**Kick-off: electric VTOL fixed-wing drone for survey and inspection**

Survey and inspection firms want to map land and follow power lines from sites with no runway. We will build them a drone that takes off and lands vertically and cruises on a wing. Each is made to order for a single customer, about 60 a year. Every customer brings a different sensor, so whatever has to be altered for it should be small and easy to exchange.

**Payload:** 3 kg, good for 4 g. Sensors have four M4 screws on a 110 mm circle, need 64 mm clear in the middle, and take 12 V through a keyed 12 mm round plug.

**Flight**
- 1.8 hours on one charge, at a mean draw of 650 W.
- Cruise at 20 m/s.
- 45.6 V nominal, to suit the customers' chargers.
- At the end of a flight, vertical thrust is still 1.3 times the take-off weight.

**Mass and size**
- Under 25 kg at take-off, the legal limit for this class.
- Span no more than 4 m, for small clearings.
- Taken apart, it travels in cases 1.4 m long inside. Two people rig it in 15 minutes with at most one hex key.

**Duty**
- Outdoors in dry weather, -10 to 45 °C, with strong sun, dust and dew.
- Normal touchdown is at 0.5 m/s. A level one at 1 m/s must do no damage.
- A person at the aircraft can disable all motors, whatever the flight computer does.

**Cost:** a mid-priced product. Tooling has to pay back at this volume.

**Making:** we have a general prototype and small-series shop with machining, sheet metal, woodwork, plastics forming, laser cutting and 3D printing. Suppliers do castings, mouldings, extrusions, springs, circuit boards and coatings. We have no room for laying up composite laminates.

# The design

**What the weight limit does to the layout**

I budget 18.3 kg for the aircraft and 3 kg for the payload. Plastic skins, wiring and paint can push that up, so I size lift, wiring and legs for 24.5 kg, or 240 N.

A plain multirotor is out. Four 457 mm rotors at 60 N each need 4 × 60^1.5/√(2 × 1.225 × 0.164) = 2.9 kW ideally, so about 5.4 kW from the packs. For 1.8 hours that is 9.7 kWh, or some 47 kg of batteries.

Tilting the lift rotors would save the cruise motor. But a propeller pitched for hover, at 155 mm, must turn at 7,700 rpm before it pulls at all at 20 m/s. The pivots would also carry full thrust through transition. I choose four fixed lift rotors and one pusher of 254 mm pitch. Nothing tilts, and the price is about 0.8 kg of pusher drive.

**A wing that splits for the case**

The span is 3.5 m and the area about 1.0 m². At 24.5 kg and a lift coefficient of 1.2, stall is √(2 × 240/(1.225 × 1.01 × 1.2)) = 18 m/s. A larger wing would help the stall, but it adds mass and lengthens the panels.

The wing parts at the fuselage and at the tips, which leaves panels 1,264 mm long over their tongues. Two carbon tubes join them, the main one 30 × 26 mm. At 30 m/s and full lift a panel gives 280 N, or about 220 N m at the fuselage side frames. That is 220,000/1,155 = 190 MPa in the main tube alone, against some 500 MPa for a tube of mostly lengthwise fibres. Outboard of the tube, 8 × 3 mm carbon caps on a plywood spar take over. There, 100 N m across 32 mm puts about 130 MPa in them.

Two thumb screws hold each panel, and one small screw holds each tip.

**Booms that carry rotors and tail**

A square carbon tube, 20 mm outside and 17 inside, runs through each boom. Its skins are only a fairing. The front rotor's 95 N peak acts 426 mm ahead of the first mounting screw: 40 N m over 637 mm³ is 64 MPa.

Three thumb screws clamp each boom under the wing, staggered 18 mm either side of its axis. The front mount takes 95 × 626/200 = 300 N, as pressure against its shelf in the wing.

The motor seats are 7075, turned and milled, because each joins a motor to the spar in one piece. The rear seat also carries the tail tube on a 95 mm spigot. The tailplane sits between two fins on these tubes, clear of the pusher.

**Lift, cruise and control drives**

| Drive | Needs | Has |
|---|---|---|
| Front lift rotor, loaded | 66 N | 76 N continuous, 95 N peak |
| Rear lift rotor, loaded | 54 N | the same |
| Aileron | 0.35 N m | 1.5 N m |
| Elevator | 0.57 N m | 0.6 N m from one servo; two are fitted |
| Rudder | 0.12 N m | 0.6 N m |

The control figures take the full dynamic pressure at 30 m/s, 551 Pa, over the surface at mid-chord. Motors drive their propellers directly on two ball bearings. Aileron and elevator arms and horns are both 23 mm long and form a parallelogram, so the surface follows the servo one to one.

**Skins without laminate**

Moulded laminate would be lighter, but we cannot lay it up. Injection tools for skins 1.2 m long would never pay back at 60 a year. I vacuum-form ASA, which stands sunlight, in hollow moulds, so the outer face takes the mould's finish. This asks for 3° of draft and a parting along the wing's leading edge and the fuselage's widest line. Glass tape backs those seams.

Wing skins are about 0.7 mm thick and the fuselage 1.3 mm. Thin skins need support, so foam webs tie upper and lower wing skins together.

**Frames, fittings and moving surfaces**

Most flat frames and ribs are laser-cut plywood, slotted together and varnished. Fins, tips, hatch rims and brackets are curved and few, so they are printed in PA12 without tooling. Ailerons and elevator have a spruce leading edge for hinges and horns, a foam core and 0.4 mm ASA skins.

**Payload and balance**

The sensor hangs from a 4 mm plywood plate in the nose. Under it is a removable belly panel, the one piece to cut for each customer.

Three kilograms that far forward move the balance by 3 × 485/24.5 = 59 mm. The 7 kg of packs slide 75 mm aft and win back 21 mm. The rest shows as the uneven front and rear rotor loads.

**Legs that spring**

Each pair of legs is one bow of 4 mm 7075, bent at five times its thickness. The toe stands 135 mm outside the edge of the pad that backs it, so a leg yields at 503 × 90.7/135 = 340 N. I estimate 32 mm of travel there. Four legs then store 22 J, against 12 J at 1 m/s with the rotors still carrying the weight.

**Power and wiring**

Two 22.8 V, 32 Ah packs in series give 45.6 V and 1.46 kWh. Anti-spark plugs lie over them under the front hatch, and pulling one cuts all power. The power board carries a 175 A main fuse and behind it separate fuses for each wing, the pusher and three regulators. The main leads are twisted where they pass under the compass, so that their fields largely cancel.

A latching switch on top of the right wing panel's outer end opens the signal return of all five motor controllers, independent of the autopilot. A plywood plate under the thin skin takes the push, and the switch's two leads bring the root signal plug to 12 pins.

**Building and servicing it**

Legs, pad and belly panel go on the lower shell first. The frames follow with the avionics already on their tray, then the upper shell. Pusher, boards and the pusher's controller enter through the rear hatch, and come out the same way. Wings and booms are wired before their skins close, and the right upper wing skin brings the arming switch with it. Tail plugs are mated on coiled leads before the tail slides home, where four M4 screws hold it.

**Check against the brief**

- Payload 3 kg at 4 g: the plate sees about 17 MPa, of the 60 or so that birch plywood bears along its face grain, which must run across the fuselage. The thin shell that holds its edges is to be tested.
- Sensor interface: met, with 4.5 mm holes on 110 mm, a 64 mm opening and a keyed 12 mm socket at 12 V. The airspeed sensor's lead passes 11 mm ahead of the right front screw, which a more direct run would cross.
- 1.8 hours at 650 W: missed at 24.5 kg. I estimate 730 W in cruise, so 1.8 hours and two minutes of hover need about 1.5 kWh. With a fifth held in reserve, expect about 1.35 hours. The packs must hold 1.5/0.8 = 1.9 kWh in their present 7 kg and size, about 270 Wh/kg, and whether such cells can feed the lift rotors at full thrust is to be checked. If they can't, will the buyer accept 1.35 hours? The model that follows still has the 1.46 kWh packs.
- Cruise at 20 m/s: to be tested. It is only 11% above the stall at full weight. A turn or gust can use that up, so the autopilot starts the lift rotors before the wing stalls, at a speed that must be tested before release.
- 45.6 V: met.
- Thrust 1.3 times weight: about 1.5 on low packs by estimate (4 × 90/240), or 1.36 with the rear rotors held back to keep the loaded aircraft level (90/66); to be tested.
- Under 25 kg: 24.5 kg by estimate; to be weighed.
- Span under 4 m: met, 3.5 m.
- 1.4 m cases: met. The longest piece is the 1,264 mm wing panel, provided the lift propellers are turned across their booms.
- Rigging: one hex key, for the tail. Its four screws have a nylon patch and are renewed as it wears, because thread lock takes hours to cure and would miss the 15 minutes. The time is to be tested.
- Climate: ASA and varnish suit sun and dew. Pack capacity at -10 °C is to be tested. The cooling inlet needs a dust screen, which the model lacks. At 45 °C the wing skins outgrow their carbon spar by about 1,240 × 25 × 0.00009 = 3 mm: their rippling, and the heat of packs and controllers, must be worked out. No hatch has a gasket, so rain is excluded.
- Touchdown at 1 m/s: missed by estimate. The legs then push with about 4 × 340 × √(12/22) = 1,000 N, so the payload feels some 5 g, above its 4 g. Softer, longer legs must cure that. At 0.5 m/s it feels 3 g.
- Motor disable: met. The switch lies at least 1,427 − 520 − 229 = 678 mm from any rotor. In the nose it would be only about 200 mm from the right front rotor's disc.
- Cost: not costed. The price, and the moulds' payback at 60 a year, must be worked out before release.

Weak spots still open:
- A pusher blade stopped upright clears the ground by 32 mm, about the legs' full travel, and nothing parks it level, so it needs longer legs or a blade stop.
- Losing one lift rotor in hover loses the aircraft. It must not fall on anyone, so the autopilot has to confine hover to a cleared area, its radius to be worked out from height and wind before release.
- Sleeves and tongues are bonded with the aircraft rigged, so a spare wing must be fitted to its own fuselage.
- Over each aileron servo the upper skin spans about 80 mm without a web, and needs a stiffener or a sum that clears it.
- The arming switch's nut is closed in the wing, so a worn switch means cutting the skin, until a covered access hole is added below it.

design.py (build123d, millimetres) builds the pieces and their assembly, and ends with product, the parts list, where each made piece names the folder of its shop programs. Its other words: bodies: what moves as one, the first standing still; joins: how the copies of a body hold; joints: a tree, each at 0 in the pose drawn; stops: copies that meet at the end of a range; loops: pins that close a linkage; cables: drawn only; order: each copy with the way it comes from, and how far; show: about six seconds of the product at work; yearly: how many are made in a year; spec: the ratings, loads, sizes and flows of such a product; drives: what moves each axis; tools: tool points with their payload; balances: it walks, flies, swims or balances. Part 1 of 5:

FILE: design.py
import functools
import math
from bisect import bisect

from build123d import *

# x runs along the left wing, y aft from the nose, z up. Fuselage and wing have z = 0 in their mould's parting, booms and tail on the boom's axis.

BOND, FILM = 0.2, 0.15  # play of a bonded seat; epoxy line under a skin
LIP = 0.09  # each skin stops so far short of the parting
SEAM = 0.8  # gap round hatches and panels
DRAFT = 3
TAPE, HULL_TAPE, BOOM_TAPE = 0.3, 25, 15  # glass tape inside the skins' seams: its thickness and widths
HULL_TAPE_SPANS, BOOM_TAPE_SPAN = {"nose": (30, 434), "cone": (953, 1060)}, (120, 1235)
# Between these the seam runs out along the wing stubs' edges to their ribs: each tape's width, its stretch of the fairing and of the aerofoil, and how far it reaches above and below the seam
STUB_TAPES = {"leading": (HULL_TAPE, (0.38, 0.94), (0, 0.8), {1: (1, 11), -1: (0.6, 6)}), "trailing": (40, (0.48, 0.94), (3, 2), {1: (2, 6.5), -1: (0.2, 0.9)})}

# Fuselage: station, half width at the chine, height above it, depth below it
CHINE_Z, INCIDENCE, BELLY_Z = 263, 1.5, 166
HULL_WALL = 1.3


def keel(y):
    """Depth of the level belly under the sloping chine."""
    return (CHINE_Z - BELLY_Z) / math.cos(math.radians(INCIDENCE)) - y * math.tan(math.radians(INCIDENCE))


HULL_ROWS = [(0, 0, 0, 0), (10, 26, 37, 18), (45, 57, 80, 45), (100, 88, 110, 69), (180, 112, 133, 86), (250, 121, 139, 90),
             *[(y, half, high, keel(y)) for y, half, high in [(300, 124, 139), (340, 125, 136), (400, 125, 128), (470, 123, 118), (560, 121, 106), (680, 120, 96), (780, 119, 93), (870, 117, 91), (935, 113, 88), (955, 110, 86)]],
             (1000, 100, 80, 67), (1038, 80, 66, 48), (1065, 46, 41, 22), (1075, 0, 0, 0)]
HULL_FULLNESS = 2.2
BILGE = [(1, 0), (0.8, 0.5), (0.62, 1), (0.55, 1), (0.42, 1)]  # control points of the lower side, as shares of half width and depth
# Openings: half their outline, seen from above
FRONT_HATCH = [(0, 52), (34, 63), (58, 96), (80, 158), (92, 220), (97, 280), (96, 325), (86, 362), (64, 405), (32, 449), (0, 462)]
REAR_HATCH = [(0, 712), (42, 714), (71, 729), (82, 762), (84, 800), (77, 855), (54, 907), (26, 934), (0, 940)]
BELLY_PANEL = [(0, 36), (29, 47), (51, 74), (73, 120), (92, 184), (102, 252), (106, 312)]
OPENINGS = {1: {"front hatch": FRONT_HATCH, "rear hatch": REAR_HATCH}, -1: {"belly panel": BELLY_PANEL}}
PANEL_CORNER = 5
RIM_LAP, RIM_WALL, STRIKER = 8, 2.5, (10, 4)  # the striker between each bolt and the skin: its side and depth
RIM_APEX = {"front hatch": (330, -60), "rear hatch": (830, -110), "belly panel": (BELLY_PANEL[-1][1], 110)}  # y and z on which a rim's edges converge, so that they stand blunt to the skin
LATCH_BACK, LATCH_TRAVEL, LATCH_SLOT, BOLT_DEPTH = 23, 8, 3, STRIKER[1] + 1.9  # the lever's distance from the seam
BELLY_LATCH_T, LATCH_LEVERS, LATCH_SCREW_Y = 0.33, {"top": 12, "belly": 22}, (-13, 9)
BREATHERS, BREATHER_D = [(211, 0.285), (240, 0.265)], 2  # in each side of the belly panel: station, share of the side
SCOOP_SPAN, SCOOP_WIDTH, SCOOP_DEPTH, SCOOP_DUCT = (938, 986), 75, 18, 21  # rams air to the pusher and forward over the boards
VENT_X, VENT_SIZE = (-24, 0, 24), (36, 16)
VENTS = [(x, y) for y in (610, SCOOP_SPAN[0] + 20, 1012) for x in VENT_X]  # the boards' outlet, the inlet, the pusher's outlet
PITOT_Z, PITOT_D, PITOT_REACH, HOLDER_D = 8, 7, 90, 10
PITOT_SHOULDER, PITOT_END, NIPPLE_D, NIPPLE_X = 18, 40, 1.8, 1.5
WHIP_Y, WHIP_Z, WHIP_HEIGHT, WHIP_SEAT_D = 497, 368, 215, 17
PUCK_Y, PUCK_Z, PUCK_SIZE = 680, 100, 42
LEAD_HOLE_D = 8

# Frames in the fuselage
PLY, THICK_PLY, HEAVY_PLY, SLOT_PLAY = 3, 4, 6, 0.2
NOSE_FORMER_Y, FRONT_FRAME_Y, MAIN_FRAME_Y, REAR_FRAME_Y, FIREWALL_Y = 24, 358, 572, 900, 982  # the front, main and rear frames stand on the leg pad
SIDE_FRAME_X, FLOOR_Z, TRAY_Z, PAYLOAD_Z = 76, -60, -43, 5  # the heights are top faces
PAYLOAD_Y, PAYLOAD_SPAN, PAYLOAD_SOCKET = 165, (70, 225), (80, 200)
TEE_NUT = (6.6, 8, 17)  # M5: barrel, its length, flange
TRAY_TABS, TAB = (620, 720, 830), 24
PACK, PACK_Y, PACK_SHIFT, PACK_PAD = (123, 220, 64), 383, 75, 1  # the packs lie forward without a payload, and move aft to balance one
PACK_PITCH = PACK[2] + PACK_PAD
STRAP_Y, STRAP_WIDTH, STRAP_WALL = (305, 415, 525), 25, 1.2
QS10, QS10_LONG, PACK_PLUG, PACK_PLUG_Y = (34, 16), 30, (36, 92), FRONT_FRAME_Y - 6  # the supply plugs lie over the packs, in the open hatch
FRAME_ARCH, DUCT = [(96, 74), (54, 114)], (88, -22)  # x and z: the front frame's shoulders, the way for the nose's leads
POWER_BOARD, POWER_BOARD_Y = (110, 84), 768  # both boards lie under the rear hatch
SIGNAL_BOARD, SIGNAL_BOARD_Y = (110, 54), 839
# Where the leads meet the boards: x, y, and on the power board the step from there to the plus pole
POWER_PADS = {"left wing": (43, 9, 0, 7), "right wing": (-43, 9, 0, 7), "pusher": (-12, 36, 6, 0),
              "regulator 1": (41, 37, 0, 0), "regulator 2": (30, 37, 0, 0), "regulator 3": (19, 37, 0, 0), "sense": (-46, -15, 0, 0)}
WIRE_HOLES = {"left wing": 4.4, "right wing": 4.4, "pusher": 3.75}
FUSE_PITCH, FUSE_TAB, LUG_LONG, LUG_THICK = 30, 1, 30, 2  # MIDI fuse to ISO 8820-5; tubular cable lug
STUD_X, STUD_Y, STUD_HOLE, STUD_COLLAR, STUD_LONG = {"minus": 36, "plus": 18, "fused": 18 - FUSE_PITCH}, -31, 6.4, 3, 15
SIGNAL_PADS = {"left wing": (-41, 0), "right wing": (41, 0), "autopilot": (0, 12), "servo supply": (-19, 21), "pusher": (26, 22)}
BOARD_THICK, BOARD_CORNER, BOARD_INSET, STANDOFF = 1.6, 3, 5, 8
AUTOPILOT, AUTOPILOT_AT, DAMPER = (44, 82, 22), (-14, 682), 8
PORT_X, PORT_Y, PORT_STEP, PORT_DEPTH = (-13, 0, 13), (-35, -26, 26, 35), 8, 4
REGULATOR, RADIO, AIRSPEED, PUSHER_ESC = (13, 36, 24), (14, 58, 34), (18, 24, 10), (38, 66, 14)
REGULATORS = [(66, y) for y in (836, 796, 876)]
RADIO_AT, PUSHER_ESC_Y, PUSHER_ESC_EAR, AIRSPEED_AT = (-66, 869), 907, 23.5, (0, 92)
SWITCH_D, SWITCH_BODY = 10, 16

# Legs
LEG_Y = (361, 904)
LEG_THICK, LEG_WIDTHS, LEG_BOLT_X = 4, (34, 28), 33
LEG_PATH = [(0, BELLY_Z - LEG_THICK / 2), (80, BELLY_Z - LEG_THICK / 2), (168, LEG_THICK / 2)]  # the middle of half a bow: centre, knee, ankle
LEG_SPLAY, LEG_CURL = math.degrees(math.atan2(LEG_PATH[1][1] - LEG_PATH[2][1], LEG_PATH[2][0] - LEG_PATH[1][0])), 35  # the shin falls and the toe rises at these angles
LEG_BEND = 5 * LEG_THICK
LEG_PAD, PAD_WINDOW = (92, 38, 12), 68  # the seat over each bow; the window between the two rails that join the seats and keep them from tipping
PAD_Y, LEG_BASE = sum(LEG_Y) / 2, LEG_Y[1] - LEG_Y[0]
LEG_TAPER, LEG_TOE, LEG_EDGE = 15, 4, 0.4  # the taper starts so far from each bend; radius at the toe; chamfer of the edges

# Wing. An aerofoil's side: its height, the place of its crest and the start of its straight run, as shares of the chord
WING_FOIL = {1: (0.096, 0.35, 0.78), -1: (0.035, 0.16, 0.34)}
TAIL_FOIL = {1: (0.058, 0.27, 0.38), -1: (0.058, 0.27, 0.38)}
FIN_FOIL = {1: (0.05, 0.3, 0.5), -1: (0.05, 0.3, 0.5)}
TRAILING_SHARE, TRAILING_LEAST = 0.0023, 0.48  # half thickness of the trailing edge
ROOT_X, ROOT_NOSE, ROOT_CHORD = 210, 500, 390
TIP_X, TIP_NOSE, TIP_CHORD = 1450, 574, 212
DIHEDRAL = 1
WING_WALL, TAIL_WALL = {1: 0.72, -1: 0.74}, 0.96  # from sheet of 0.75, 0.8 and 1
# Root fairing, as control points: x, how much the root's aerofoil has swollen there, and the share by which the section wraps round the fuselage
STUB_ROWS = [(55, 40, 0), (115, 44, 0.8), (125, 44, 1.1), (122, 37, 1.1), (118, 20, 1.1), (120, 2, 1.1), (150, 0, 0.6), (188, 0, 0), (ROOT_X + 10, 0, 0)]
STUB_FLANK, STUB_SWELL = 120, {"nose": 2, "tail": 1.9, 1: 1, -1: 0.45}
# Upturned tip: x, height, roll, leading edge, chord
TIP_ROWS = [(TIP_X + SEAM / 2, 0, 0, TIP_NOSE, TIP_CHORD), (1512, 0, 0, 582, 200), (1574, 0, 0, 593, 184), (1634, 1, 3, 608, 164), (1684, 6, 15, 623, 142), (1720, 20, 36, 641, 117), (1741, 43, 57, 664, 87), (1751, 70, 68, 692, 50)]
TIP_WALL, FIN_WALL = 1, 0.85

# Frames in the wing
JOINERS = {"main": (625, 16, 30, 26), "rear": (758, 13.5, 16, 14)}  # y, z, outside, bore
SLEEVE_WALL, SLEEVE_PLAY = 0.85, 0.3
RIB_X = {"root": 213, "inner boom": 486, "outer boom": 554, "aileron": 821, "outer": 1340, "closing": 1407, "tip": 1448}
BOOM_RIB = HEAVY_PLY
RIB_THICK = {name: BOOM_RIB if "boom" in name else PLY for name in RIB_X}
SLEEVE_END = {"main": RIB_X["outer boom"] + 6, "rear": RIB_X["inner boom"] + 5}
CLEAT, CLEAT_X = (58, 24), (244, 453, 520)  # tie the main sleeve to the spar
STUB_RIB_X = ROOT_X - 2
SPAR_Y = JOINERS["main"][0] + (JOINERS["main"][2] + SLEEVE_PLAY) / 2 + SLEEVE_WALL + 1.5 * THICK_PLY + BOND
LAP_Z, CAP = 2, (3, 8)
SPAR_HOLES = [(620, 790, 6), (850, 1310, 19)]  # between the caps, outboard of the joiner: first, last, count
RIB_HOLES = (0.13, 0.44, 0.575)  # shares of the chord
WEB_THICK, WEB_BAYS = 3, {"Inner": ((225, RIB_X["inner boom"] - 3.5), (0.14, 0.25, 0.49, 0.61, 0.725, 0.85)), "Middle": ((RIB_X["outer boom"] + 3.5, RIB_X["aileron"] - 2), (0.23, 0.49, 0.61, 0.725, 0.85)),
                          "Outer": ((RIB_X["aileron"] + 2, RIB_X["outer"] - 2), (0.22, 0.44, 0.73)), "Short": ((950, RIB_X["outer"] - 2), (0.585,))}
WEBS = {f"{bay} web {letter}": (ends, share) for bay, (ends, shares) in WEB_BAYS.items() for letter, share in zip("ABCDEF", shares)}
SEAM_BEAD = 9  # room for the tape in the leading edge
TONGUE_Z, TONGUE = 4, (14, 6)
ROOT_PLUG_X, POWER_PLUG_Y, SIGNAL_PLUG_Y, ROOT_PLUG_Z = ROOT_X + SEAM / 2, 673, 716, 12
QS8, QS8_LONG, SIGNAL_PLUG_D, ROUND_PLUG_D, ROUND_PLUG_LONG = (26, 12.5), 24, 15, 12, 18
SHELF_Z, PLUG_SHELF_Z, SHELF_WIDTH, SHELF_TAB = 26, 23, 20, 10  # the shelves lie level, so high over the boom's axis
POST_D, POST_FLANGE, POST_PILOT = 10, 14, 2
TIP_PIN_Y, TIP_PIN_Z, TIP_PIN_D, TIP_PIN_SPAN, DOWEL_Y = 625, 6, 12, (1335, 1515), 712
TIP_PIN_BORE, TIP_PIN_SOLID = 9, 10  # bored from both ends, to this far from the screw
SWITCH_AT, SWITCH_PLATE = (1427.5, 670), (37, 24, WING_WALL[1] + FILM + 0.17)  # in the right wing, between its last two ribs; the plate's sides, and its depth under the curved skin

# Thumb screws
ROOT_SCREW_X, ROOT_SCREW_Y, BUSH_TOP, BUSH_D = 195, (542, 792), 31, 8
BOOM_SCREWS = {"front": (18, 598, 57.5), "middle": (-18, 700, 55), "rear": (18, 798, 38)}  # x, y, top of the post
TIP_SCREW_X, TIP_SCREW_Z = 1440, 20.5

# Booms: station, half width, height, depth
BOOM_X, BOOM_Z = 520, 227
BOOM_WALL = 1.0  # a fairing: the spar carries the load
BOOM_END = 1325
BOOM_ROWS = [(104, 0, 0, 0), (112, 16, 11, 9), (133, 37, 17, 16), (172, 50, 19, 18), (208, 43, 20, 18), (245, 27, 20, 17), (285, 21, 20, 17), (435, 21, 20, 17), (470, 23, 22, 17), (500, 26, 22, 16), (530, 28, 15.5, 15),
             (570, 32, 13.4, 14.5), (615, 37, 13.3, 15), (700, 38, 13.8, 16), (820, 37, 16, 16), (865, 34, 17.5, 16), (910, 27, 20, 17), (955, 21, 20, 17), (1065, 21, 20, 17), (1102, 27, 23, 17), (1140, 43, 23, 18), (1176, 50, 19, 18),
             (1210, 41, 17, 17), (1240, 22, 16.5, 16.5), (1268, 17, 16, 16), (1300, 15.5, 15.5, 15.5), (1330, 15.5, 15.5, 15.5), (1350, 0, 0, 0)]
BOOM_BREAKS = (172, 285, 435, 615, 820, 955, 1065, 1176, 1300, 1330)
BOOM_FULLNESS = [(104, 2.5), (210, 2.5), (285, 2.4), (435, 2.4), (530, 2.6), (615, 4), (820, 4), (955, 2.4), (1065, 2.4), (1140, 2.5), (1210, 2.5), (1290, 2.1), (1350, 2.1)]
BOOM_SPAR, BOOM_SPAR_BORE, BOOM_SPAR_CORNER = 20, 17, 3  # square carbon tube
BOOM_FORMER_Y = (305, 410, 980, 1040)
# Motor seats. Lengths count from the motor's axis: the gap for the motor, the spar's end, the tail tube's shoulder
SEAT_D, SEAT_TOP, SEAT_FLOOR, SEAT_FILLET, SEAT_GAP, SEAT_NECK = 40, 14, -2.5, 3, 38, 54
SEAT_UNDER, SEAT_TANG, SEAT_NOSE = {"front": -8.4, "rear": -14}, {"front": 50, "rear": 70}, 20
TANG, TANG_CORNERS, TANG_BORE, TANG_FLOOR = BOOM_SPAR_BORE - BOND, 22, 14, 43  # across flats and corners; the bore, and where it ends
SEAT_WINDOW, SEAT_WINDOWS = 20, {"front": (0, 24), "rear": (-24, 0, 24)}  # lighten the seat and let air up to the motor
SPIGOT_BORES = [(23, 50), (18, 103)]  # diameter and depth: the wall stays thick under the tube's screws
LEAD_WAY = (5, 30)  # the tail lead's way: diameter, and its slant to the middle of the shoulder
LEAD_SPOT = (6, 17.5)  # its spot face: diameter, distance from the axis along the way
LEAD_LANE, POD_MOUTH_D = 15.5, 78
HARDPOINT_EAR, HARDPOINT_LONG, COLLAR_WALL = (26, 13), 14, 1.8  # reach and height of the ear
LIFT_ESC, LIFT_ESC_Y, LIFT_ESC_Z, LIFT_ESC_EAR, ESC_PLATE = (20, 68, 13), 649, -12, (6.5, 37.5), 1.6
SINK_FINS, SINK_PITCH, SINK_FIN, SINK_BASE, SINK_DEPTH = 4, 9, 2.5, 4, 15  # the finned block under a lift controller's front end
BOOM_PLUG_AT, BOOM_SOCKET_Z, PLUG_CUPS = (18, 738), 9, (9, 20, 16)  # D-sub 7W2
PLUG_FLANGE, PLUG_HOLES, PLUG_BACK, PLUG_CUTOUT, PLUG_NOSE, PLUG_MATED = (12.5, 39.1), 33.3, (10.7, 27.5), (11.4, 28.8), (7.9, 24.6), 8.1  # IEC 60807, shell size A

# Tail
TAIL_X, TAIL_NOSE, TAIL_CHORD = 497, 1643, 222
FIN_ROWS = [(0, 1628, 262), (302, 1765, 130)]  # height, leading edge, chord
VENTRAL_ROWS = [(0, 1630, 212), (-152, 1678, 100)]
POD_ROWS = [(1624, 16), (1690, 17), (1760, 16.5), (1820, 13.5), (1865, 8.5), (1896, 2.5)]  # station, radius
TUBE_D, TUBE_BORE, TUBE_END = 28, 26, 1725
TUBE_SCREW_Y = (1246, 1268)  # underneath
TAIL_SCREW_Y, TAIL_SCREW_SEAT = (1712, 1797), 16
TAIL_SPAR_Y, TAIL_RIB_X, END_RIB, TAIL_PLUG_Y = 1696, 330, 12, 1752
TAIL_CAP, TAIL_TENON, TAIL_WEBS = (1, 5), 14, {"Tailplane web A": 1735, "Tailplane web B": 1772}
CORE_Y, CORE_WAY, CORE_SLOT = 1705, 6.5, (9.5, 5)  # the pod's core in the tube, and its ways, which pass a servo plug
POD_WALL, POD_ROOM_END, VENTRAL_PEGS = 2, 1840, (1783, 1811)

# Control surfaces
AILERON_SPAN, AILERON_SHARE, AILERON_HORN = (824, 1404), 0.82, 930
ELEVATOR_X, ELEVATOR_Y, ELEVATOR_HORN = 415, 1815, 395
RUDDER_SPAN, RUDDER_Y, RUDDER_HORN = (19, 261), 1850, 47
RUDDER_SERVO, RUDDER_LEVER, RUDDER_ROD = (-24, 1767, 30), 16, 82  # the servo stands in the fin's inner face: its arm's hub; the length of arm and horn, and of the ball link
BALL_D, BALL_LONG, BALL_EYE = 5, 6, (7.4, 2.6)
FIN_PLUG, FIN_RISER_Y = (3, 1762, 44), 1738  # the servo's plug in the fin, and its lead's way up from the pod
END_GAP, BEVEL, NOSE_LAND, SLOT_FLOOR = 1.5, 41, 1.1, 2.2
# Ailerons and elevator are a foam core between two skins, behind a spruce leading edge
SURFACE_SKIN, SKIN_GLUE, CORE_EDGE = 0.4, 0.05, 1.6  # the core ends where it is this thin
EDGE_DEPTH, HINGE_LAND, HORN_LAND, LAND_FILLET = {"aileron": 14, "elevator": 11}, (7, 21), (19, 30), 6  # the edge reaches further back at hinges and horn: half width, depth
THROW = {"aileron": 20, "elevator": 25, "rudder": 30}
SET = {"aileron": {1: 16, -1: 2}, "elevator": {1: 13, -1: 13}, "rudder": {1: 14, -1: 30}}
KNUCKLE, HINGE_DEPTH = 1, 2.8  # the axis lies so far behind the fixed face and under the top one
HINGE_D, HINGE_HOLE, HINGE_LONG, HINGE_DIP = 3, 3.1, 15, 10  # barbed hinge points; the fixed shank dips
HINGE_STEPS = {"aileron": (-88, -12, 12, 165, 310, 455), "elevator": (-12, -170, -320), "rudder": (12, -93, -198)}  # from the horn
HATCH_KNUCKLE, HATCH_LEAF, HATCH_SWING = 2.5, (28, 16, 1.7), 110  # the hinge's stop keeps the hatch ahead of the pusher
HATCH_SCREW = (8, 12.5)
LEVER, PUSHROD, HORN_THICK, HORN_SLOT, CLEVIS_PIN = 23, 56, 2, (8, 24), 2
SERVOS = {"aileron": (40, 20, 37, 54), "tail": (23, 12, 27, 33)}  # length, thickness, height, length over the lugs
SERVO_PLUG, SERVO_PLUG_LONG = (8, 4), 12
COVER_WALL, COVER_LAP = 1.6, 9
PILOT_D = 1.6  # for the covers' ST2.2 screws

# Rotors
LIFT_Y = {"front": 172, "rear": 1176}
LIFT_PROP_D, LIFT_PITCH = 457, 155  # 18 x 6.1 inch
PUSHER_PROP_D, PUSHER_PITCH = 457, 254  # 18 x 10 inch
PUSHER_Z = 26
# Outside diameter, stator diameter and length, teeth, magnets, shaft, bearing's outside and width, height of the propeller's seat
MOTORS = {"lift": (72, 62, 18, 24, 28, 6, 15, 5, 42), "pusher": (60, 50, 35, 12, 14, 8, 19, 6, 106)}
HUB = {"lift": 9, "pusher": 13}
MOTOR_BASE, MOTOR_CIRCLE, PROP_CIRCLE, CLAMP_THICK = 6, 30, 18, 2
MOUNT, MOUNT_THICK, SHAFT_HOLE_D, DRIVER_HOLE_D = (94, 72), 3, 25, 10
MOUNT_SCREWS = [(x, z) for x in (-40, 40) for z in (-14, 14)]  # driven from behind, through the tail cone
PARKED = {("front", 1): 18, ("front", -1): 4, ("rear", 1): 8, ("rear", -1): -1}
PUSHER_PARKED = 9

HULL = Pos(0, 0, CHINE_Z) * Rot(-INCIDENCE, 0, 0)
PANEL = Pos(ROOT_X, 0, 0) * Rot(0, -DIHEDRAL, 0) * Pos(-ROOT_X, 0, 0)  # the left wing in the fuselage's frame
WING = HULL * PANEL
BOOM = Pos(BOOM_X, 0, BOOM_Z)
TAIL = Pos(0, 0, BOOM_Z)
SIDES = (1, -1)
CUT, KEEP = Mode.SUBTRACT, Mode.INTERSECT


# ---------------------------------------------------------------- outer forms

def faired(rows):
    """A smooth function through rows (place, sizes...) that never overshoots them."""
    places = [r[0] for r in rows]
    rates = [[(v - u) / (b[0] - a[0]) for u, v in zip(a[1:], b[1:])] for a, b in zip(rows, rows[1:])]
    slopes = [rates[0], *([2 * p * q / (p + q) if p * q > 0 else 0 for p, q in zip(a, b)] for a, b in zip(rates, rates[1:])), rates[-1]]

    def sizes(place):
        k = min(max(bisect(places, place) - 1, 0), len(rows) - 2)
        h = places[k + 1] - places[k]
        t = (place - places[k]) / h
        return [(1 + 2 * t) * (1 - t) ** 2 * a + t * (1 - t) ** 2 * h * p + t * t * (3 - 2 * t) * b + t * t * (t - 1) * h * q
                for a, b, p, q in zip(rows[k][1:], rows[k + 1][1:], slopes[k], slopes[k + 1])]
    return sizes


def round_ended(rows):
    """The same for a body whose rows close to nothing at both ends, where it is domed."""
    def angle(y):
        return math.acos(min(max(1 - 2 * (y - rows[0][0]) / (rows[-1][0] - rows[0][0]), -1), 1))
    sizes = faired([(angle(r[0]), *r[1:]) for r in rows])
    return lambda y: sizes(angle(y))


def bezier(rows, u):
    n = len(rows) - 1
    return [sum(math.comb(n, k) * u ** k * (1 - u) ** (n - k) * value for k, value in enumerate(column)) for column in zip(*rows)]


def spread(first, last, count):
    return [first + (last - first) * k / (count - 1) for k in range(count)]


def turning(holds, first, last):
    """The place between first and last up to which a condition holds."""
    for _ in range(40):
        middle = (first + last) / 2
        first, last = (middle, last) if holds(middle) else (first, middle)
    return first


hull_sizes, boom_sizes, boom_fullness = round_ended(HULL_ROWS), round_ended(BOOM_ROWS), faired(BOOM_FULLNESS)
ARCH_RUNS = [spread(0, 1, 17)]
BELLY_RUNS = [spread(0, 1, 8), [1, 2], spread(2, 3, 8)]
FOIL_RUNS = [spread(0, 1, 7) + spread(1, 2, 6)[1:], [2, 3]]


def arch(t, half, high, fullness):
    """A point of a full, drafted half oval; t runs from 0 to 1."""
    c, s = math.cos(math.pi * t), math.sin(math.pi * t)
    r = (abs(c) ** fullness + abs(s) ** fullness) ** (-1 / fullness)
    return half * r * c * (1 - math.radians(DRAFT) * r * s), high * r * s


def ordinate(t, chord, height, crest, straight):
    """A point on one side of an aerofoil: t 0 to 1 is its elliptic nose, to 2 its crown, to 3 its straight run."""
    if t < 1:
        start = math.radians(DRAFT)
        turn = start + (math.pi / 2 - start) * t
        return chord * crest * (1 - math.cos(turn) / math.cos(start)), chord * height * (math.sin(turn) - math.sin(start)) / (1 - math.sin(start))
    crown, run = straight - crest, 1 - straight
    fall = (chord * height - max(chord * TRAILING_SHARE, TRAILING_LEAST)) / (crown ** 2 + 2 * crown * run)
    on_crown, on_run = crown * min(t - 1, 1), run * max(t - 2, 0)
    return chord * (crest + on_crown + on_run), chord * height - fall * (on_crown ** 2 + 2 * crown * on_run)


def hull_spot(side, y, t):
    half, high, deep = hull_sizes(y)
    if side > 0:
        x, z = arch(t, half, high, HULL_FULLNESS)
        return x, y, z
    if 1 < t < 2:
        return half * BILGE[-1][0] * (3 - 2 * t), y, -deep
    u = min(t, 3 - t)
    across, down = bezier(BILGE, u)
    return math.copysign(half * across, 1.5 - t), y, -deep * down


def flank(side, y, z):
    """Half width of the fuselage, z above or below the chine."""
    half, high, deep = hull_sizes(y)
    if side < 0:
        return half * (1 - (1 - BILGE[1][0]) / BILGE[1][1] * z / deep)
    return half * (1 - abs(z / high) ** HULL_FULLNESS) ** (1 / HULL_FULLNESS) * (1 - math.radians(DRAFT) * z / high)


def stub_spot(side, u, t):
    x, swell, wrap = bezier(STUB_ROWS, u)
    nose, chord = ROOT_NOSE - swell * STUB_SWELL["nose"], ROOT_CHORD + swell * (STUB_SWELL["nose"] + STUB_SWELL["tail"])
    y, z = ordinate(t, chord, (ROOT_CHORD * WING_FOIL[side][0] + swell * STUB_SWELL[side]) / chord, *WING_FOIL[side][1:])
    return x - wrap * (STUB_FLANK - flank(side, nose + y, z)), nose + y, side * z


def boom_spot(side, y, t):
    half, high, deep = boom_sizes(y)
    x, z = arch(t, half, high if side > 0 else deep, *boom_fullness(y))
    return x, y, side * z


def below(spot, side, u, t, inset):
    """The point inset under the surface."""
    a = [p - q for p, q in zip(spot(side, u + 0.01, t), spot(side, u - 0.01, t))]
    b = [p - q for p, q in zip(spot(side, u, t + 0.001), spot(side, u, t - 0.001))]
    normal = [a[i - 2] * b[i - 1] - a[i - 1] * b[i - 2] for i in range(3)]
    return [p - inset * n / math.copysign(math.hypot(*normal), side * normal[2]) for p, n in zip(spot(side, u, t), normal)]


def sunk(spot, side, station, t, inset):
    """The same, kept in the plane of its station where the sections are flat."""
    x, y, z = below(spot, side, station, t, inset)
    if spot is stub_spot:
        return Vector(x if 0 < station < 1 else bezier(STUB_ROWS, station)[0] + inset, y, z)
    u = station
    for _ in range(3 if inset else 0):
        u += station - y
        x, y, z = below(spot, side, u, t, inset)
    return Vector(x, station, z)


def edges_through(runs):
    return [Edge.make_spline(run, parameters=list(range(len(run)))) if len(run) > 2 else Edge.make_line(*run) for run in runs]


def lines_through(*corners):
    return [Edge.make_line(a, b) for a, b in zip(corners, corners[1:])]


def skirted(runs, side, depth):
    """A half section, closed by a drafted skirt that reaches past the parting."""
    first, last = runs[0][0], runs[-1][-1]
    out = (last - first).normalized() * 0.3
    low = [Vector(p.X, p.Y, -side * depth) for p in (last + out, first - out)]
    return Wire(edges_through(runs) + lines_through(last, *low, first))


def half_body(spot, side, stations, runs, inset):
    return Solid.make_loft([skirted([[sunk(spot, side, s, t, inset) for t in run] for run in runs], side, 1 + 1.5 * inset + 0.4 * (spot is hull_spot)) for s in stations])


def stations_of(rows, inset, count):
    """Stations that close up toward the domed ends."""
    first, last = rows[0][0] + 1.15 * inset, rows[-1][0] - 1.15 * inset
    return [first + (last - first) * (1 - math.cos(turn)) / 2 for turn in spread(0.03, math.pi - 0.03, count)]


@functools.cache
def hull_form(side, inset=0):
    return half_body(hull_spot, side, stations_of(HULL_ROWS, inset, 36), ARCH_RUNS if side > 0 else BELLY_RUNS, inset)


@functools.cache
def stub_form(side, inset=0):
    return half_body(stub_spot, side, spread(0, 1, 25), [FOIL_RUNS[0], spread(2, 3 + 0.03 * inset, 5)], inset)


@functools.cache
def fuselage_form(side, inset, parting):
    """One half of the fuselage with its wing stubs, cut off at the parting."""
    hull, stub = (form(side, inset) & brick(both_ways(300), (-10, 1100), (side * parting, side * 200)) for form in (hull_form, stub_form))
    return hull.fuse(stub, stub.mirror(Plane.YZ))


def boom_lengths(inset):
    """The stations of the lengths in which a boom is lofted; they meet where its sides run parallel."""
    def dome(tip, base, count):
        return [tip + (base - tip) * share ** 2 for share in spread(0.06, 1, count)]
    return [dome(BOOM_ROWS[0][0] + 1.15 * inset, BOOM_BREAKS[0], 12), *[spread(a, b, round((b - a) / 12)) for a, b in zip(BOOM_BREAKS, BOOM_BREAKS[1:])],
            dome(BOOM_ROWS[-1][0] - 1.15 * inset, BOOM_BREAKS[-1], 8)[::-1]]


@functools.cache
def boom_form(side, inset=0):
    first, *rest = (half_body(boom_spot, side, length, ARCH_RUNS, inset) for length in boom_lengths(inset))
    return first.fuse(*rest, glue=True)


def wing_plan(x):
    """Leading edge and chord at x."""
    share = (x - ROOT_X) / (TIP_X - ROOT_X)
    return ROOT_NOSE + (TIP_NOSE - ROOT_NOSE) * share, ROOT_CHORD + (TIP_CHORD - ROOT_CHORD) * share


def foil_point(x, nose, chord, foil, side, t, inset):
    (y, z), (y0, z0), (y1, z1) = (ordinate(t + step, chord, *foil[side]) for step in (0, -0.001, 0.001))
    return Vector(x, nose + y, side * z) + Vector(0, z1 - z0, side * (y0 - y1)).normalized() * inset


def foil_side(x, nose, chord, foil, side, inset=0, end=None):
    """The runs of points of one side of an aerofoil across x, inset under its skin, and cut off at y = end."""
    curve, (a, b) = ([foil_point(x, nose, chord, foil, side, t, inset) for t in run] for run in FOIL_RUNS)
    return [curve, [a, b if end is None else a + (b - a) * ((end - a.Y) / (b.Y - a.Y))]]


def aerofoil(x, nose, chord, foil, inset=0, end=None, blunt=False):
    """A whole aerofoil across x; blunt for the room in a printed piece, whose nose stays solid."""
    (top, top_run), (low, low_run) = (foil_side(x, nose, chord, foil, side, inset, end) for side in SIDES)
    tip = Vector(x, nose + inset, 0)
    front = [top[1:], [top[1], low[2]], low[2:]] if blunt else [[tip, *top[1:]], [tip, *low[1:]]]
    return Face(Wire(edges_through(front) + lines_through(*top_run, *low_run[::-1])))


@functools.cache
def wing_form(side, inset=0):
    return Solid.make_loft([skirted(foil_side(x, *wing_plan(x), WING_FOIL, side, inset), side, 1 + inset) for x in spread(ROOT_X - 8 - inset, TIP_X + 8 + inset, 9)])


@functools.cache
def tailplane_form(side, inset=0):
    reach = TAIL_X + 8 + inset
    return Solid.extrude(Face(skirted(foil_side(-reach, TAIL_NOSE, TAIL_CHORD, TAIL_FOIL, side, inset), side, 1 + inset)), (2 * reach, 0, 0))


def tip_form(inset=0):
    rows = faired([(k, *row) for k, row in enumerate(TIP_ROWS)])
    sections = [rows(k / 2) for k in range(11 if inset else 2 * len(TIP_ROWS) - 1)]
    return Solid.make_loft([(Pos(x, 0, z) * Rot(0, -roll, 0) * aerofoil(0, nose, chord, WING_FOIL, inset, nose + 0.88 * chord if inset else None, inset > 0)).outer_wire() for x, z, roll, nose, chord in sections])


def fin_plan(rows, z):
    (z0, nose0, chord0), (z1, nose1, chord1) = rows
    return nose0 + (nose1 - nose0) * (z - z0) / (z1 - z0), chord0 + (chord1 - chord0) * (z - z0) / (z1 - z0)


def fin_form(rows, z0, z1, inset=0, ends=(None, None)):
    return Solid.make_loft([(Rot(0, -90, 0) * aerofoil(z, *fin_plan(rows, z), FIN_FOIL, inset, end, inset > 0)).outer_wire() for z, end in zip((z0, z1), ends)])


def pod_form(more=0):
    line = [Vector(r + more, y, 0) for y, r in POD_ROWS]
    half = Face(Wire([Edge.make_spline(line), *lines_through(line[-1], (0, line[-1].Y, 0), (0, line[0].Y, 0), line[0])]))
    return Solid.revolve(half.rotate(Axis.Y, 4), 360, Axis.Y)


def height_at(y, nose, chord, foil, side):
    """z of an aerofoil's side at y."""
    return side * ordinate(turning(lambda t: nose + ordinate(t, chord, *foil[side])[0] < y, 0, 3), chord, *foil[side])[1]


def hull_height(side, at):
    """z of the fuselage over or under a point of its plan."""
    return hull_spot(side, at.Y, turning(lambda t: hull_spot(side, at.Y, t)[0] > abs(at.X), 0, 1 - side / 2))[2]


def wing_inside(x, y, side):
    """z of the bond line under a wing skin."""
    return height_at(y, *wing_plan(x), WING_FOIL, side) - side * (WING_WALL[side] + FILM)


def frame_outline(spot, y, thick, wall):
    """What a flat frame at station y can fill, in its own x and z."""
    halves = []
    for side in SIDES:
        runs = BELLY_RUNS if spot is hull_spot and side < 0 else ARCH_RUNS
        faces = [[[sunk(spot, side, y + way * thick / 2, min(max(t, 0.02), runs[-1][-1] - 0.02), wall + FILM) for t in run] for run in runs] for way in SIDES]
        halves.append([[Vector(p.X, p.Z) for p in (min(pair, key=lambda q: math.hypot(q.X, q.Z)) for pair in zip(*run))] for run in zip(*faces)])
    top, low = halves
    return Face(Wire(edges_through([*top, [top[-1][-1], low[-1][-1]], *low, [low[0][0], top[0][0]]])))


def hull_patch(side, span, across, outer, inner):
    """A small pad that follows the fuselage between two depths under its surface."""
    wires = []
    for y in spread(*span, 5):
        a, b = ([sunk(hull_spot, side, y, t, depth) for t in spread(*across, 5)] for depth in (outer, inner))
        wires.append(Wire(edges_through([a, [a[-1], b[-1]], b[::-1], [b[0], a[0]]])))
    return Solid.make_loft(wires)


def on_hull(side, y, t, inset):
    """A frame on the fuselage: z outward, y aft."""
    aft = sunk(hull_spot, side, y + 8, t, inset) - sunk(hull_spot, side, y - 8, t, inset)
    out = aft.cross(sunk(hull_spot, side, y, t + 0.01, inset) - sunk(hull_spot, side, y, t - 0.01, inset)) * side
    return Plane(sunk(hull_spot, side, y, t, inset), aft.cross(out), out).location


def beside_seam(half, more, slope=lambda at, outward: 0):
    """Points in plan that lie by more outside an opening, measured along a skin of that slope."""
    closed = half[-1][0] == 0
    line = Edge.make_spline([Vector(p) for p in [(-x, y) for x, y in half[len(half) - 1 - closed:0:-1]] + half], periodic=closed)

    def moved(at, outward):
        return at + outward * (more / math.hypot(1, slope(at, outward)))
    points = [moved(line.position_at(s), line.tangent_at(s).cross(Vector(0, 0, 1))) for s in spread(0, 1, 49)[:49 - closed]]
    end = moved(line.position_at(1) + Vector(0, more), Vector(1, 0))
    return points if closed else [Vector(-end.X, end.Y), *points[2:-2], end]


def face_round(half, points, corner):
    if half[-1][0] == 0:
        ring = Edge.make_spline(points, periodic=True)
        return Face(Wire([Edge.make_spline([ring.position_at(s) for s in spread(k / 6, (k + 1) / 6, 9)], [ring.tangent_at(k / 6), ring.tangent_at((k + 1) / 6)], scale=False) for k in range(6)]))
    face = Face(Wire([Edge.make_spline(points), Edge.make_line(points[-1], points[0])]))
    return face.fillet_2d(max(corner, 1), face.vertices())


def opening(half, more=0):
    """An opening's outline, grown by more."""
    return face_round(half, beside_seam(half, more), PANEL_CORNER + more)


def shaft_of(half, more=0):
    return Solid.extrude(Pos(0, 0, -200) * opening(half, more), (0, 0, 400))


# ---------------------------------------------------------------- features

def both_ways(half, middle=0):
    return middle - half, middle + half


def brick(x, y, z):
    (x0, x1), (y0, y1), (z0, z1) = sorted(x), sorted(y), sorted(z)
    return Solid.make_box(x1 - x0, y1 - y0, z1 - z0, Plane((x0, y0, z0)))


def block(x, y, z, mode=Mode.ADD):
    add(brick(x, y, z), mode=mode)


def bar(d, start, end):
    way = Vector(end) - Vector(start)
    return Solid.make_cylinder(d / 2, way.length, Plane(start, z_dir=way))


def rod(d, start, end, mode=Mode.ADD):
    add(bar(d, start, end), mode=mode)


def post(d, z0, z1, at=(0, 0), mode=Mode.ADD):
    rod(d, (*at, z0), (*at, z1), mode)


def corners(*points):
    return Face(Wire.make_polygon([Vector(p) for p in points]))


def turned(*profile, mode=Mode.ADD):
    """A solid of revolution about z from (diameter, z) corners."""
    revolve(corners(*[(d / 2, 0, z) for d, z in profile]), Axis.Z, mode=mode)


def on_circle(d, count=4, start=45):
    return [(d / 2 * math.cos(a), d / 2 * math.sin(a)) for a in (math.radians(start + 360 * k / count) for k in range(count))]


def spot_in(frame, *point):
    return (frame * Pos(*point)).position


def other_hand(piece):
    with BuildPart() as part:
        add(piece.mirror(Plane.YZ))
    return part.part


def tube(d, bore, length):
    with BuildPart() as part:
        with BuildSketch():
            Circle(d / 2)
            Circle(bore / 2, mode=CUT)
        extrude(amount=length)
    return part.part


# ---------------------------------------------------------------- fuselage shells and hatches

LINING = HULL_WALL + FILM  # depth of what is bonded inside the shells
LATCHES = [on_hull(1, FRONT_HATCH[-1][1] - LATCH_BACK, 0.5, LINING), on_hull(1, REAR_HATCH[0][1] + LATCH_BACK, 0.5, LINING) * Rot(0, 0, 180),
           *[on_hull(-1, BELLY_PANEL[-1][1] - LATCH_BACK, t, LINING) for t in (BELLY_LATCH_T, 3 - BELLY_LATCH_T)]]
ASLANT = Rot(45, 0, 0)  # the front hatch's rim is built as it lies in the powder bed
WHIP = HULL.inverse() * Pos(0, WHIP_Y, WHIP_Z)
HATCH_AXIS = on_hull(1, REAR_HATCH[-1][1] - SEAM / 2, 0.5, 0) * Pos(0, 0, HATCH_KNUCKLE)
HATCH_SCREWS = {way: [HATCH_AXIS * Pos(side * HATCH_SCREW[0], way * HATCH_SCREW[1], -HATCH_KNUCKLE) for side in SIDES] for way in SIDES}  # in the shell, in the hatch
HATCH_LATCHES = {"front hatch": LATCHES[:1], "rear hatch": LATCHES[1:2], "belly panel": LATCHES[2:]}
LEG_BOLT_SPOTS = [(side * LEG_BOLT_X, y) for y in LEG_Y for side in SIDES]


def latch_outline():
    with BuildSketch() as sketch, Locations((0, -LATCH_TRAVEL / 2)):
        SlotCenterToCenter(LATCH_TRAVEL, LATCH_SLOT, rotation=90)
    return sketch.sketch.face()


def vent_outlines():
    with BuildSketch() as sketch, Locations(*VENTS):
        SlotOverall(*VENT_SIZE, rotation=90)
    return sketch.sketch.faces()


@functools.cache
def hull_layer(side, outer, inner):
    return hull_form(side, outer).cut(hull_form(side, inner))


def shell_blank(side):
    add(fuselage_form(side, 0, LIP))
    block(both_ways(ROOT_X), (-10, 1100), both_ways(200), KEEP)
    add(fuselage_form(side, HULL_WALL, -2.5), mode=CUT)
    add([shaft_of(outline) for outline in OPENINGS[side].values()], mode=CUT)


def make_upper_shell():
    with BuildPart() as part:
        shell_blank(1)
        add([bar(HOLDER_D + BOND, (0, -5, PITOT_Z), (0, 15, PITOT_Z)), bar(SHAFT_HOLE_D, (0, 1050, PUSHER_Z), (0, 1080, PUSHER_Z)),
             WHIP * bar(WHIP_SEAT_D + BOND, (0, 0, -15), (0, 0, 5)), bar(LEAD_HOLE_D, (0, PUCK_Y, 80), (0, PUCK_Y, 110)),
             *[at * bar(2.4, (0, 0, -5), (0, 0, 5)) for at in HATCH_SCREWS[1]],
             *[bar(DRIVER_HOLE_D, (x, 1020, PUSHER_Z + z), (x, 1080, PUSHER_Z + z)) for x, z in MOUNT_SCREWS],
             *[bar(BUSH_D + 2 * BOND, (side * ROOT_SCREW_X, y, 10), (side * ROOT_SCREW_X, y, 40)) for side in SIDES for y in ROOT_SCREW_Y]], mode=CUT)
    return part.part


def make_lower_shell():
    with BuildPart() as part:
        shell_blank(-1)
        add([HULL.inverse() * bar(5.5, (*at, BELLY_Z - 5), (*at, BELLY_Z + 5)) for at in LEG_BOLT_SPOTS], mode=CUT)
        extrude(vent_outlines(), -100, mode=CUT)
    return part.part


def tape_section(point, heights, depth):
    """Across a seam; point(side, t, inset) lies under the skin, and heights are those of its corners on each side."""
    places = [(side, turning(lambda t: side * point(side, t, depth).Z < z, 0, 0.5)) for side in SIDES for z in heights[side][::-side]]
    return Wire.make_polygon([point(*at, depth) for at in places] + [point(*at, depth + TAPE) for at in places[::-1]])


def seam_tape(tape, hand):
    with BuildPart() as part:
        add(tape if hand > 0 else tape.mirror(Plane.YZ))
    return part.part


def make_hull_tape(name, hand):
    heights = dict.fromkeys(SIDES, spread(1, HULL_TAPE / 2, 3))
    return seam_tape(Solid.make_loft([tape_section(lambda side, t, inset: sunk(hull_spot, side, y, t, inset), heights, LINING) for y in spread(*HULL_TAPE_SPANS[name], 24)]), hand)


def make_stub_tape(name, hand):
    _, run, stretch, reach = STUB_TAPES[name]

    def point(side, u, z, inset):
        return sunk(stub_spot, side, u, turning(lambda t: side * sunk(stub_spot, side, u, t, inset).Z < z, *stretch), inset)

    def level(side, z):
        outer, inner = ([point(side, u, z, inset) for u in spread(*run, 15)] for inset in (LINING, LINING + TAPE))
        return Wire(edges_through([outer, [outer[-1], inner[-1]], inner[::-1], [inner[0], outer[0]]]))
    return seam_tape(Solid.make_loft([level(side, z) for side in SIDES for z in spread(*reach[side], 5)[::-side]], ruled=True), hand)


def make_air_scoop():
    front, back = SCOOP_SPAN
    lip, heel, roof = (step - keel(front) for step in (-SCOOP_DEPTH, -0.5, 8))
    knee, end = front + 14, back - 6
    with BuildPart() as part:
        extrude(corners(*[(0, *at) for at in ((front, roof), (front, lip), (knee, lip), (end, heel), (back, heel), (back, roof))]), SCOOP_WIDTH / 2, both=True)
        duct = [(front - 1, roof), (front - 1, lip + 2), (knee - 1, lip + 2), (end - 1, heel + 2), (end - 1, roof)]
        for x in VENT_X:
            extrude(corners(*[(x, *at) for at in duct]), SCOOP_DUCT / 2, both=True, mode=CUT)
        add(Pos(0, 0, -FILM) * hull_form(-1), mode=CUT)
    return part.part


def hatch_holes(name):
    """Places and diameters, for the latches' and the hinge's screws and the breathers."""
    more = {"rear hatch": [(at, 2.4) for at in HATCH_SCREWS[-1]], "belly panel": [(on_hull(-1, y, across, 0), BREATHER_D) for y, t in BREATHERS for across in (t, 3 - t)]}
    return [(at * Pos(0, y, LINING), 2.4) for at in HATCH_LATCHES[name] for y in LATCH_SCREW_Y] + more.get(name, [])


def hatch(side, name):
    cutters = [at * Solid.extrude(Pos(0, 0, -5) * latch_outline(), (0, 0, 10)) for at in HATCH_LATCHES[name]]
    cutters += [at * bar(d, (0, 0, -5), (0, 0, 5)) for at, d in hatch_holes(name)]
    with BuildPart() as part:
        add(hull_layer(side, 0, HULL_WALL))
        add(shaft_of(OPENINGS[side][name], -SEAM), mode=KEEP)
        add(cutters, mode=CUT)
    return part.part


def make_front_hatch():
    return hatch(1, "front hatch")


def make_rear_hatch():
    return hatch(1, "rear hatch")


def make_belly_panel():
    return hatch(-1, "belly panel")


def rim_cone(side, name, lap):
    """From the rim's apex through the line on the skin that lies by lap outside the opening."""
    half, (y, z) = OPENINGS[side][name], RIM_APEX[name]
    apex = Vector(0, y + lap, z)
    edge = beside_seam(half, lap, lambda at, outward: (hull_height(side, at + outward) - hull_height(side, at - outward)) / 2)
    rays = [Vector(p.X, p.Y, hull_height(side, p)) - apex for p in edge]
    return Solid.make_loft([face_round(half, [apex + ray * (reach / abs(ray.Z)) for ray in rays], reach / 40).outer_wire() for reach in (100, 220)], ruled=True)


def rim(side, name, lie=Location()):  # bonded under the opening's edge with flexible epoxy
    band = rim_cone(side, name, RIM_LAP).cut(rim_cone(side, name, -RIM_LAP))
    striker = brick(both_ways(STRIKER[0] / 2), both_ways(STRIKER[0] / 2, LATCH_BACK - 2), (-STRIKER[1], -RIM_WALL / 2))
    with BuildPart() as part:
        add(lie * hull_layer(side, LINING, LINING + RIM_WALL))
        add(lie * band, mode=KEEP)
        add([lie * at * striker for at in HATCH_LATCHES[name]])
    return part.part


def make_front_hatch_rim():
    return rim(1, "front hatch", ASLANT)


def make_rear_hatch_rim():
    return rim(1, "rear hatch")


def make_belly_rim():
    return rim(-1, "belly panel")


def hatch_tongue(side, seam, across):  # hooks under the rim
    under = LINING + RIM_WALL + 0.4
    with BuildPart() as part:
        add(hull_patch(side, (seam + RIM_LAP - 3, seam + 28), across, under, under + 2))
        add(hull_patch(side, (seam + RIM_LAP + 5, seam + 32), (across[0] - 0.01, across[1] + 0.01), LINING, under + 1))
    return part.part


def make_hatch_tongue():
    return hatch_tongue(1, FRONT_HATCH[0][1], (0.46, 0.54))


def make_belly_tongue():
    return hatch_tongue(-1, BELLY_PANEL[0][1], (1.3, 1.7))


def make_latch_case():
    with BuildPart() as part:
        block(both_ways(4), (-16, 11), (-BOLT_DEPTH - 3, 0))
        rod(3.1, (0, -3 - LATCH_TRAVEL, -BOLT_DEPTH), (0, 11, -BOLT_DEPTH), CUT)
        block(both_ways(1.1), (-LATCH_TRAVEL - 1.05, 1.05), (-BOLT_DEPTH, 0), CUT)
        for y in LATCH_SCREW_Y:
            post(2, -BOLT_DEPTH, 0, (0, y), CUT)
    return part.part


def make_latch_bolt(place):
    with BuildPart() as part:
        rod(3, (0, -2, -BOLT_DEPTH), (0, LATCH_BACK - 4, -BOLT_DEPTH))
        post(2, -BOLT_DEPTH, LATCH_LEVERS[place])
    return part.part

def make_hatch_hinge(way):
    """way 1: the fixed half, with the outer knuckles, the pin and the stop; -1: the hatch's leaf."""
    (width, length, thick), radius = HATCH_LEAF, HATCH_KNUCKLE
    half, third, face = width / 2, width / 6, thick - radius
    foot, crest = (spot_in(Rot(-HATCH_SWING, 0, 0), 0, -reach, face) for reach in (1, 7))
    with BuildPart() as part:
        block(both_ways(half), (way * (radius + 0.3), way * length), (-radius, face))
        if way > 0:
            extrude(corners(foot, crest, (0, 6, crest.Z), (0, 9.5, face), (0, 0, face)), half, both=True)
            rod(2 * radius + 1, (-third, 0, 0), (third, 0, 0), CUT)
        for x in ([both_ways(third - 0.05)] if way < 0 else [(-half, -third), (third, half)]):
            rod(2 * radius - 0.1, (x[0], 0, 0), (x[1], 0, 0))
            block(x, (0, way * (radius + 0.5)), (0.3 - radius, face))
        rod(2 + 0.05 * (way < 0), (-half, 0, 0), (half, 0, 0), CUT if way < 0 else Mode.ADD)
        for side in SIDES:
            post(2.2, -radius, 0, (side * HATCH_SCREW[0], way * HATCH_SCREW[1]), CUT)
    return part.part


HOLDER = [(9, -12), (13, -2), (13, 0), (HOLDER_D, 0), (HOLDER_D, 27.5), (HOLDER_D - 1, 28)]


def make_pitot_holder():
    with BuildPart() as part:
        turned((PITOT_D + 0.1, HOLDER[0][1]), *HOLDER, (6, HOLDER[-1][1]), (6, PITOT_SHOULDER), (PITOT_D + 0.1, PITOT_SHOULDER))
    return part.part


def make_pitot_tube():
    with BuildPart() as part:
        turned((2, -PITOT_REACH), (3.5, -PITOT_REACH), (PITOT_D, 22 - PITOT_REACH), (PITOT_D, PITOT_SHOULDER), (6, PITOT_SHOULDER), (6, 28), (0, 28), (0, 24), (2, 24))
        for side in SIDES:  # total and static pressure; both nipples pass the holder's thread
            post(NIPPLE_D, 28, PITOT_END, (side * NIPPLE_X, 0))
            post(1.2, 24 - 2 * side, PITOT_END, (side * NIPPLE_X, 0), CUT)
    return part.part


def make_antenna_seat():
    with BuildPart() as part:
        post(30, -10, 5)
        add(WHIP.inverse() * hull_form(1, LINING), mode=KEEP)
        post(WHIP_SEAT_D, -9, 0)
        post(10.3, -10, 0, mode=CUT)
    return part.part


def make_antenna_socket():
    with BuildPart() as part:
        with BuildSketch():
            RegularPolygon(9, 6)
        extrude(amount=10)
        post(10, -18, 18)
    return part.part


def make_whip_antenna():
    with BuildPart() as part:
        turned((10, 10), (13, 10), (13, 60), (11, 150), (6, 172), (4.5, WHIP_HEIGHT - 1), (3, WHIP_HEIGHT), (0, WHIP_HEIGHT), (0, 19), (10, 19))
    return part.part


def make_puck_plinth():
    with BuildPart() as part:
        with BuildSketch(Plane.XY.offset(PUCK_Z)), Locations((0, PUCK_Y)):
            RectangleRounded(PUCK_SIZE + 4, PUCK_SIZE + 4, 11)
            Circle(LEAD_HOLE_D / 2, mode=CUT)
        extrude(amount=-12)
        add(Pos(0, 0, BOND / 2) * hull_form(1), mode=CUT)
    return part.part


def make_satellite_puck():
    with BuildPart() as part:
        with BuildSketch():
            RectangleRounded(PUCK_SIZE, PUCK_SIZE, 10)
        extrude(amount=16, taper=8)
        chamfer(part.edges().group_by(Axis.Z)[-1], 4)
    return part.part


# ---------------------------------------------------------------- fuselage frames

def slots(places, width, height):
    with Locations(*places):
        Rectangle(width + SLOT_PLAY, height + SLOT_PLAY, mode=CUT)


def holes(places, d):
    with Locations(*places):
        Circle(d / 2, mode=CUT)


def window(x, y, radius=6):
    with Locations((sum(x) / 2, sum(y) / 2)):
        RectangleRounded(abs(x[1] - x[0]), abs(y[1] - y[0]), radius, mode=CUT)


def panel(x, y, mode=Mode.ADD):
    with Locations((sum(x) / 2, sum(y) / 2)):
        Rectangle(abs(x[1] - x[0]), abs(y[1] - y[0]), mode=mode)


SIDE_TAB_Z = -22
SIDE_TABS = [(side * SIDE_FRAME_X, SIDE_TAB_Z) for side in SIDES]
BAY = (MAIN_FRAME_Y + (PLY + BOND) / 2, REAR_FRAME_Y - (PLY + BOND) / 2)


def sleeve_d(which):
    return JOINERS[which][2] + SLEEVE_PLAY + 2 * SLEEVE_WALL


def board_holes(size):
    return [(a * (size[0] / 2 - BOARD_INSET), b * (size[1] / 2 - BOARD_INSET)) for a in SIDES for b in SIDES]


STANDOFFS = [(x, middle + y) for size, middle in ((POWER_BOARD, POWER_BOARD_Y), (SIGNAL_BOARD, SIGNAL_BOARD_Y)) for x, y in board_holes(size)]
STANDOFFS += [(side * PUSHER_ESC_EAR, PUSHER_ESC_Y) for side in SIDES]


def make_board(size, wire_holes=(), studs=()):
    with BuildPart() as part:
        with BuildSketch():
            RectangleRounded(*size, BOARD_CORNER)
            holes(board_holes(size), 3.2)
            for name in wire_holes:
                x, y, step_x, step_y = POWER_PADS[name]
                holes([(x + pole * step_x, y + pole * step_y) for pole in SIDES], wire_holes[name])
            for name in studs:
                holes([(studs[name], STUD_Y)], STUD_HOLE)
        extrude(amount=BOARD_THICK)
    return part.part


def make_nose_former():
    faces = [Plane.XZ.offset(-y) * frame_outline(hull_spot, NOSE_FORMER_Y + y, 0, HULL_WALL - 0.05) for y in both_ways(PLY / 2)]
    with BuildPart() as part:
        loft(faces)
        extrude(faces[1], PLY / 2, dir=(0, 1, 0))  # a land behind the bevel
        rod(HOLDER_D + BOND, (0, -PLY, PITOT_Z), (0, 2 * PLY, PITOT_Z), CUT)
    return part.part


def pad_top(y):
    return LINING + LEG_PAD[2] + FILM - keel(y)


def pad_notch(y):
    """The frame stands on the pad over a bow, and bridges its two nuts."""
    top = pad_top(y)
    panel(both_ways((LEG_PAD[0] + SLOT_PLAY) / 2), (-100, top), CUT)
    slots([(side * LEG_BOLT_X, top) for side in SIDES], TEE_NUT[2] + 1, 6)


def tape_notches(y):
    slots([(side * hull_sizes(y)[0], 0) for side in SIDES], 22, HULL_TAPE + 2)


def make_front_frame():
    over = [*FRAME_ARCH[::-1], (150, FRAME_ARCH[0][1]), (150, 150)]
    with BuildPart() as part:
        with BuildSketch(Plane.XZ):
            add(frame_outline(hull_spot, FRONT_FRAME_Y, HEAVY_PLY, HULL_WALL))
            Polygon(*over, *[(-x, z) for x, z in over[::-1]], align=None, mode=CUT)
            panel(both_ways(72), (FLOOR_Z - THICK_PLY - BOND / 2, 20), CUT)
            window(both_ways(72), (0, FLOOR_Z + 2 * PACK_PITCH + 6), 14)
            slots([(side * PACK_PLUG[0], PACK_PLUG[1]) for side in SIDES], *QS10)
            tape_notches(FRONT_FRAME_Y)
            pad_notch(FRONT_FRAME_Y)
            holes([(side * DUCT[0], DUCT[1]) for side in SIDES], 12)
            holes([(side * 94, 36) for side in SIDES], 22)
        extrude(amount=HEAVY_PLY / 2, both=True)
    return part.part


def make_main_frame():
    with BuildPart() as part:
        with BuildSketch(Plane.XZ):
            add(frame_outline(hull_spot, MAIN_FRAME_Y, PLY, HULL_WALL))
            window(both_ways(52), (-38, 8))
            window(both_ways(52), (22, 86), 14)
            holes([(side * 96, 14) for side in SIDES], 26)
            holes([(side * DUCT[0], DUCT[1]) for side in SIDES], 12)
            slots(SIDE_TABS, PLY, TAB)
            slots([(side * 35, FLOOR_Z - THICK_PLY / 2) for side in SIDES], TAB, THICK_PLY)
            for side in SIDES:  # stands on the leg pad's rails
                panel((side * (PAD_WINDOW / 2 - 2), side * (LEG_PAD[0] + SLOT_PLAY) / 2), (-100, pad_top(MAIN_FRAME_Y)), CUT)
        extrude(amount=PLY / 2, both=True)
    return part.part


def make_rear_frame():
    with BuildPart() as part:
        with BuildSketch(Plane.XZ):
            add(frame_outline(hull_spot, REAR_FRAME_Y, PLY, HULL_WALL))
            panel(both_ways(108), (-100, 48), KEEP)  # clear of the wing stubs and the hatch
            window(both_ways(64), (TRAY_Z - PLY - 3, 80), 10)
            slots(SIDE_TABS, PLY, TAB)
            pad_notch(REAR_FRAME_Y)
        extrude(amount=PLY / 2, both=True)
    return part.part


def make_firewall():
    with BuildPart() as part:
        with BuildSketch(Plane.XZ):
            add(frame_outline(hull_spot, FIREWALL_Y, HEAVY_PLY, HULL_WALL))
            tape_notches(FIREWALL_Y)
            holes([(0, PUSHER_Z)], MOTORS["pusher"][0] + 6)
            holes([(x, PUSHER_Z + z) for x, z in MOUNT_SCREWS], 4.5)
            holes([(side * 16, -20) for side in SIDES], 18)  # air along the motor's underside
        extrude(amount=HEAVY_PLY / 2, both=True)
    return part.part


def make_side_frame():
    with BuildPart() as part:
        with BuildSketch(Plane.YZ):
            panel(BAY, (TRAY_Z - 9, 42))
            panel((BAY[0] - PLY, BAY[1] + PLY), both_ways(TAB / 2, SIDE_TAB_Z))
            for which, (y, z, _, _) in JOINERS.items():
                holes([(y, z)], sleeve_d(which) + BOND)
            window((584, 603), (-6, 30))
            window((656, 738), (-28, 30), 10)
            window((780, 864), (-28, 30), 10)
            slots([(y, TRAY_Z - PLY / 2) for y in TRAY_TABS], TAB, PLY)
        extrude(amount=PLY / 2, both=True)
    return part.part


def make_avionics_tray():
    with BuildPart() as part:
        with BuildSketch():
            panel(both_ways(SIDE_FRAME_X - (PLY + BOND) / 2), BAY)
            for y in TRAY_TABS:
                panel(both_ways(SIDE_FRAME_X + PLY / 2), both_ways(TAB / 2, y))
            panel(both_ways(PUSHER_ESC_EAR + 10), (BAY[1], PUSHER_ESC_Y + 10))
            holes(STANDOFFS, 3.4)
            for span in ((BAY[0] + 10, 632), both_ways(30, POWER_BOARD_Y), both_ways(18, SIGNAL_BOARD_Y)):
                window(both_ways(38), span)
            window(both_ways(56), both_ways(22, AUTOPILOT_AT[1]))
        extrude(amount=-PLY)
    return part.part


def make_battery_floor():
    with BuildPart() as part:
        with BuildSketch():
            panel(both_ways(71.8), (PACK_Y - PACK[1] / 2, MAIN_FRAME_Y - (PLY + BOND) / 2))
            for side in SIDES:
                panel(both_ways(TAB / 2, side * 35), (MAIN_FRAME_Y - PLY, MAIN_FRAME_Y + PLY / 2))
            slots([(side * (PACK[0] + STRAP_WALL) / 2, y) for side in SIDES for y in STRAP_Y], 4, STRAP_WIDTH)
            with Locations((0, STRAP_Y[1])), GridLocations(56, 90, 2, 3):
                RectangleRounded(42, 74, 10, mode=CUT)
        extrude(amount=-THICK_PLY)
    return part.part
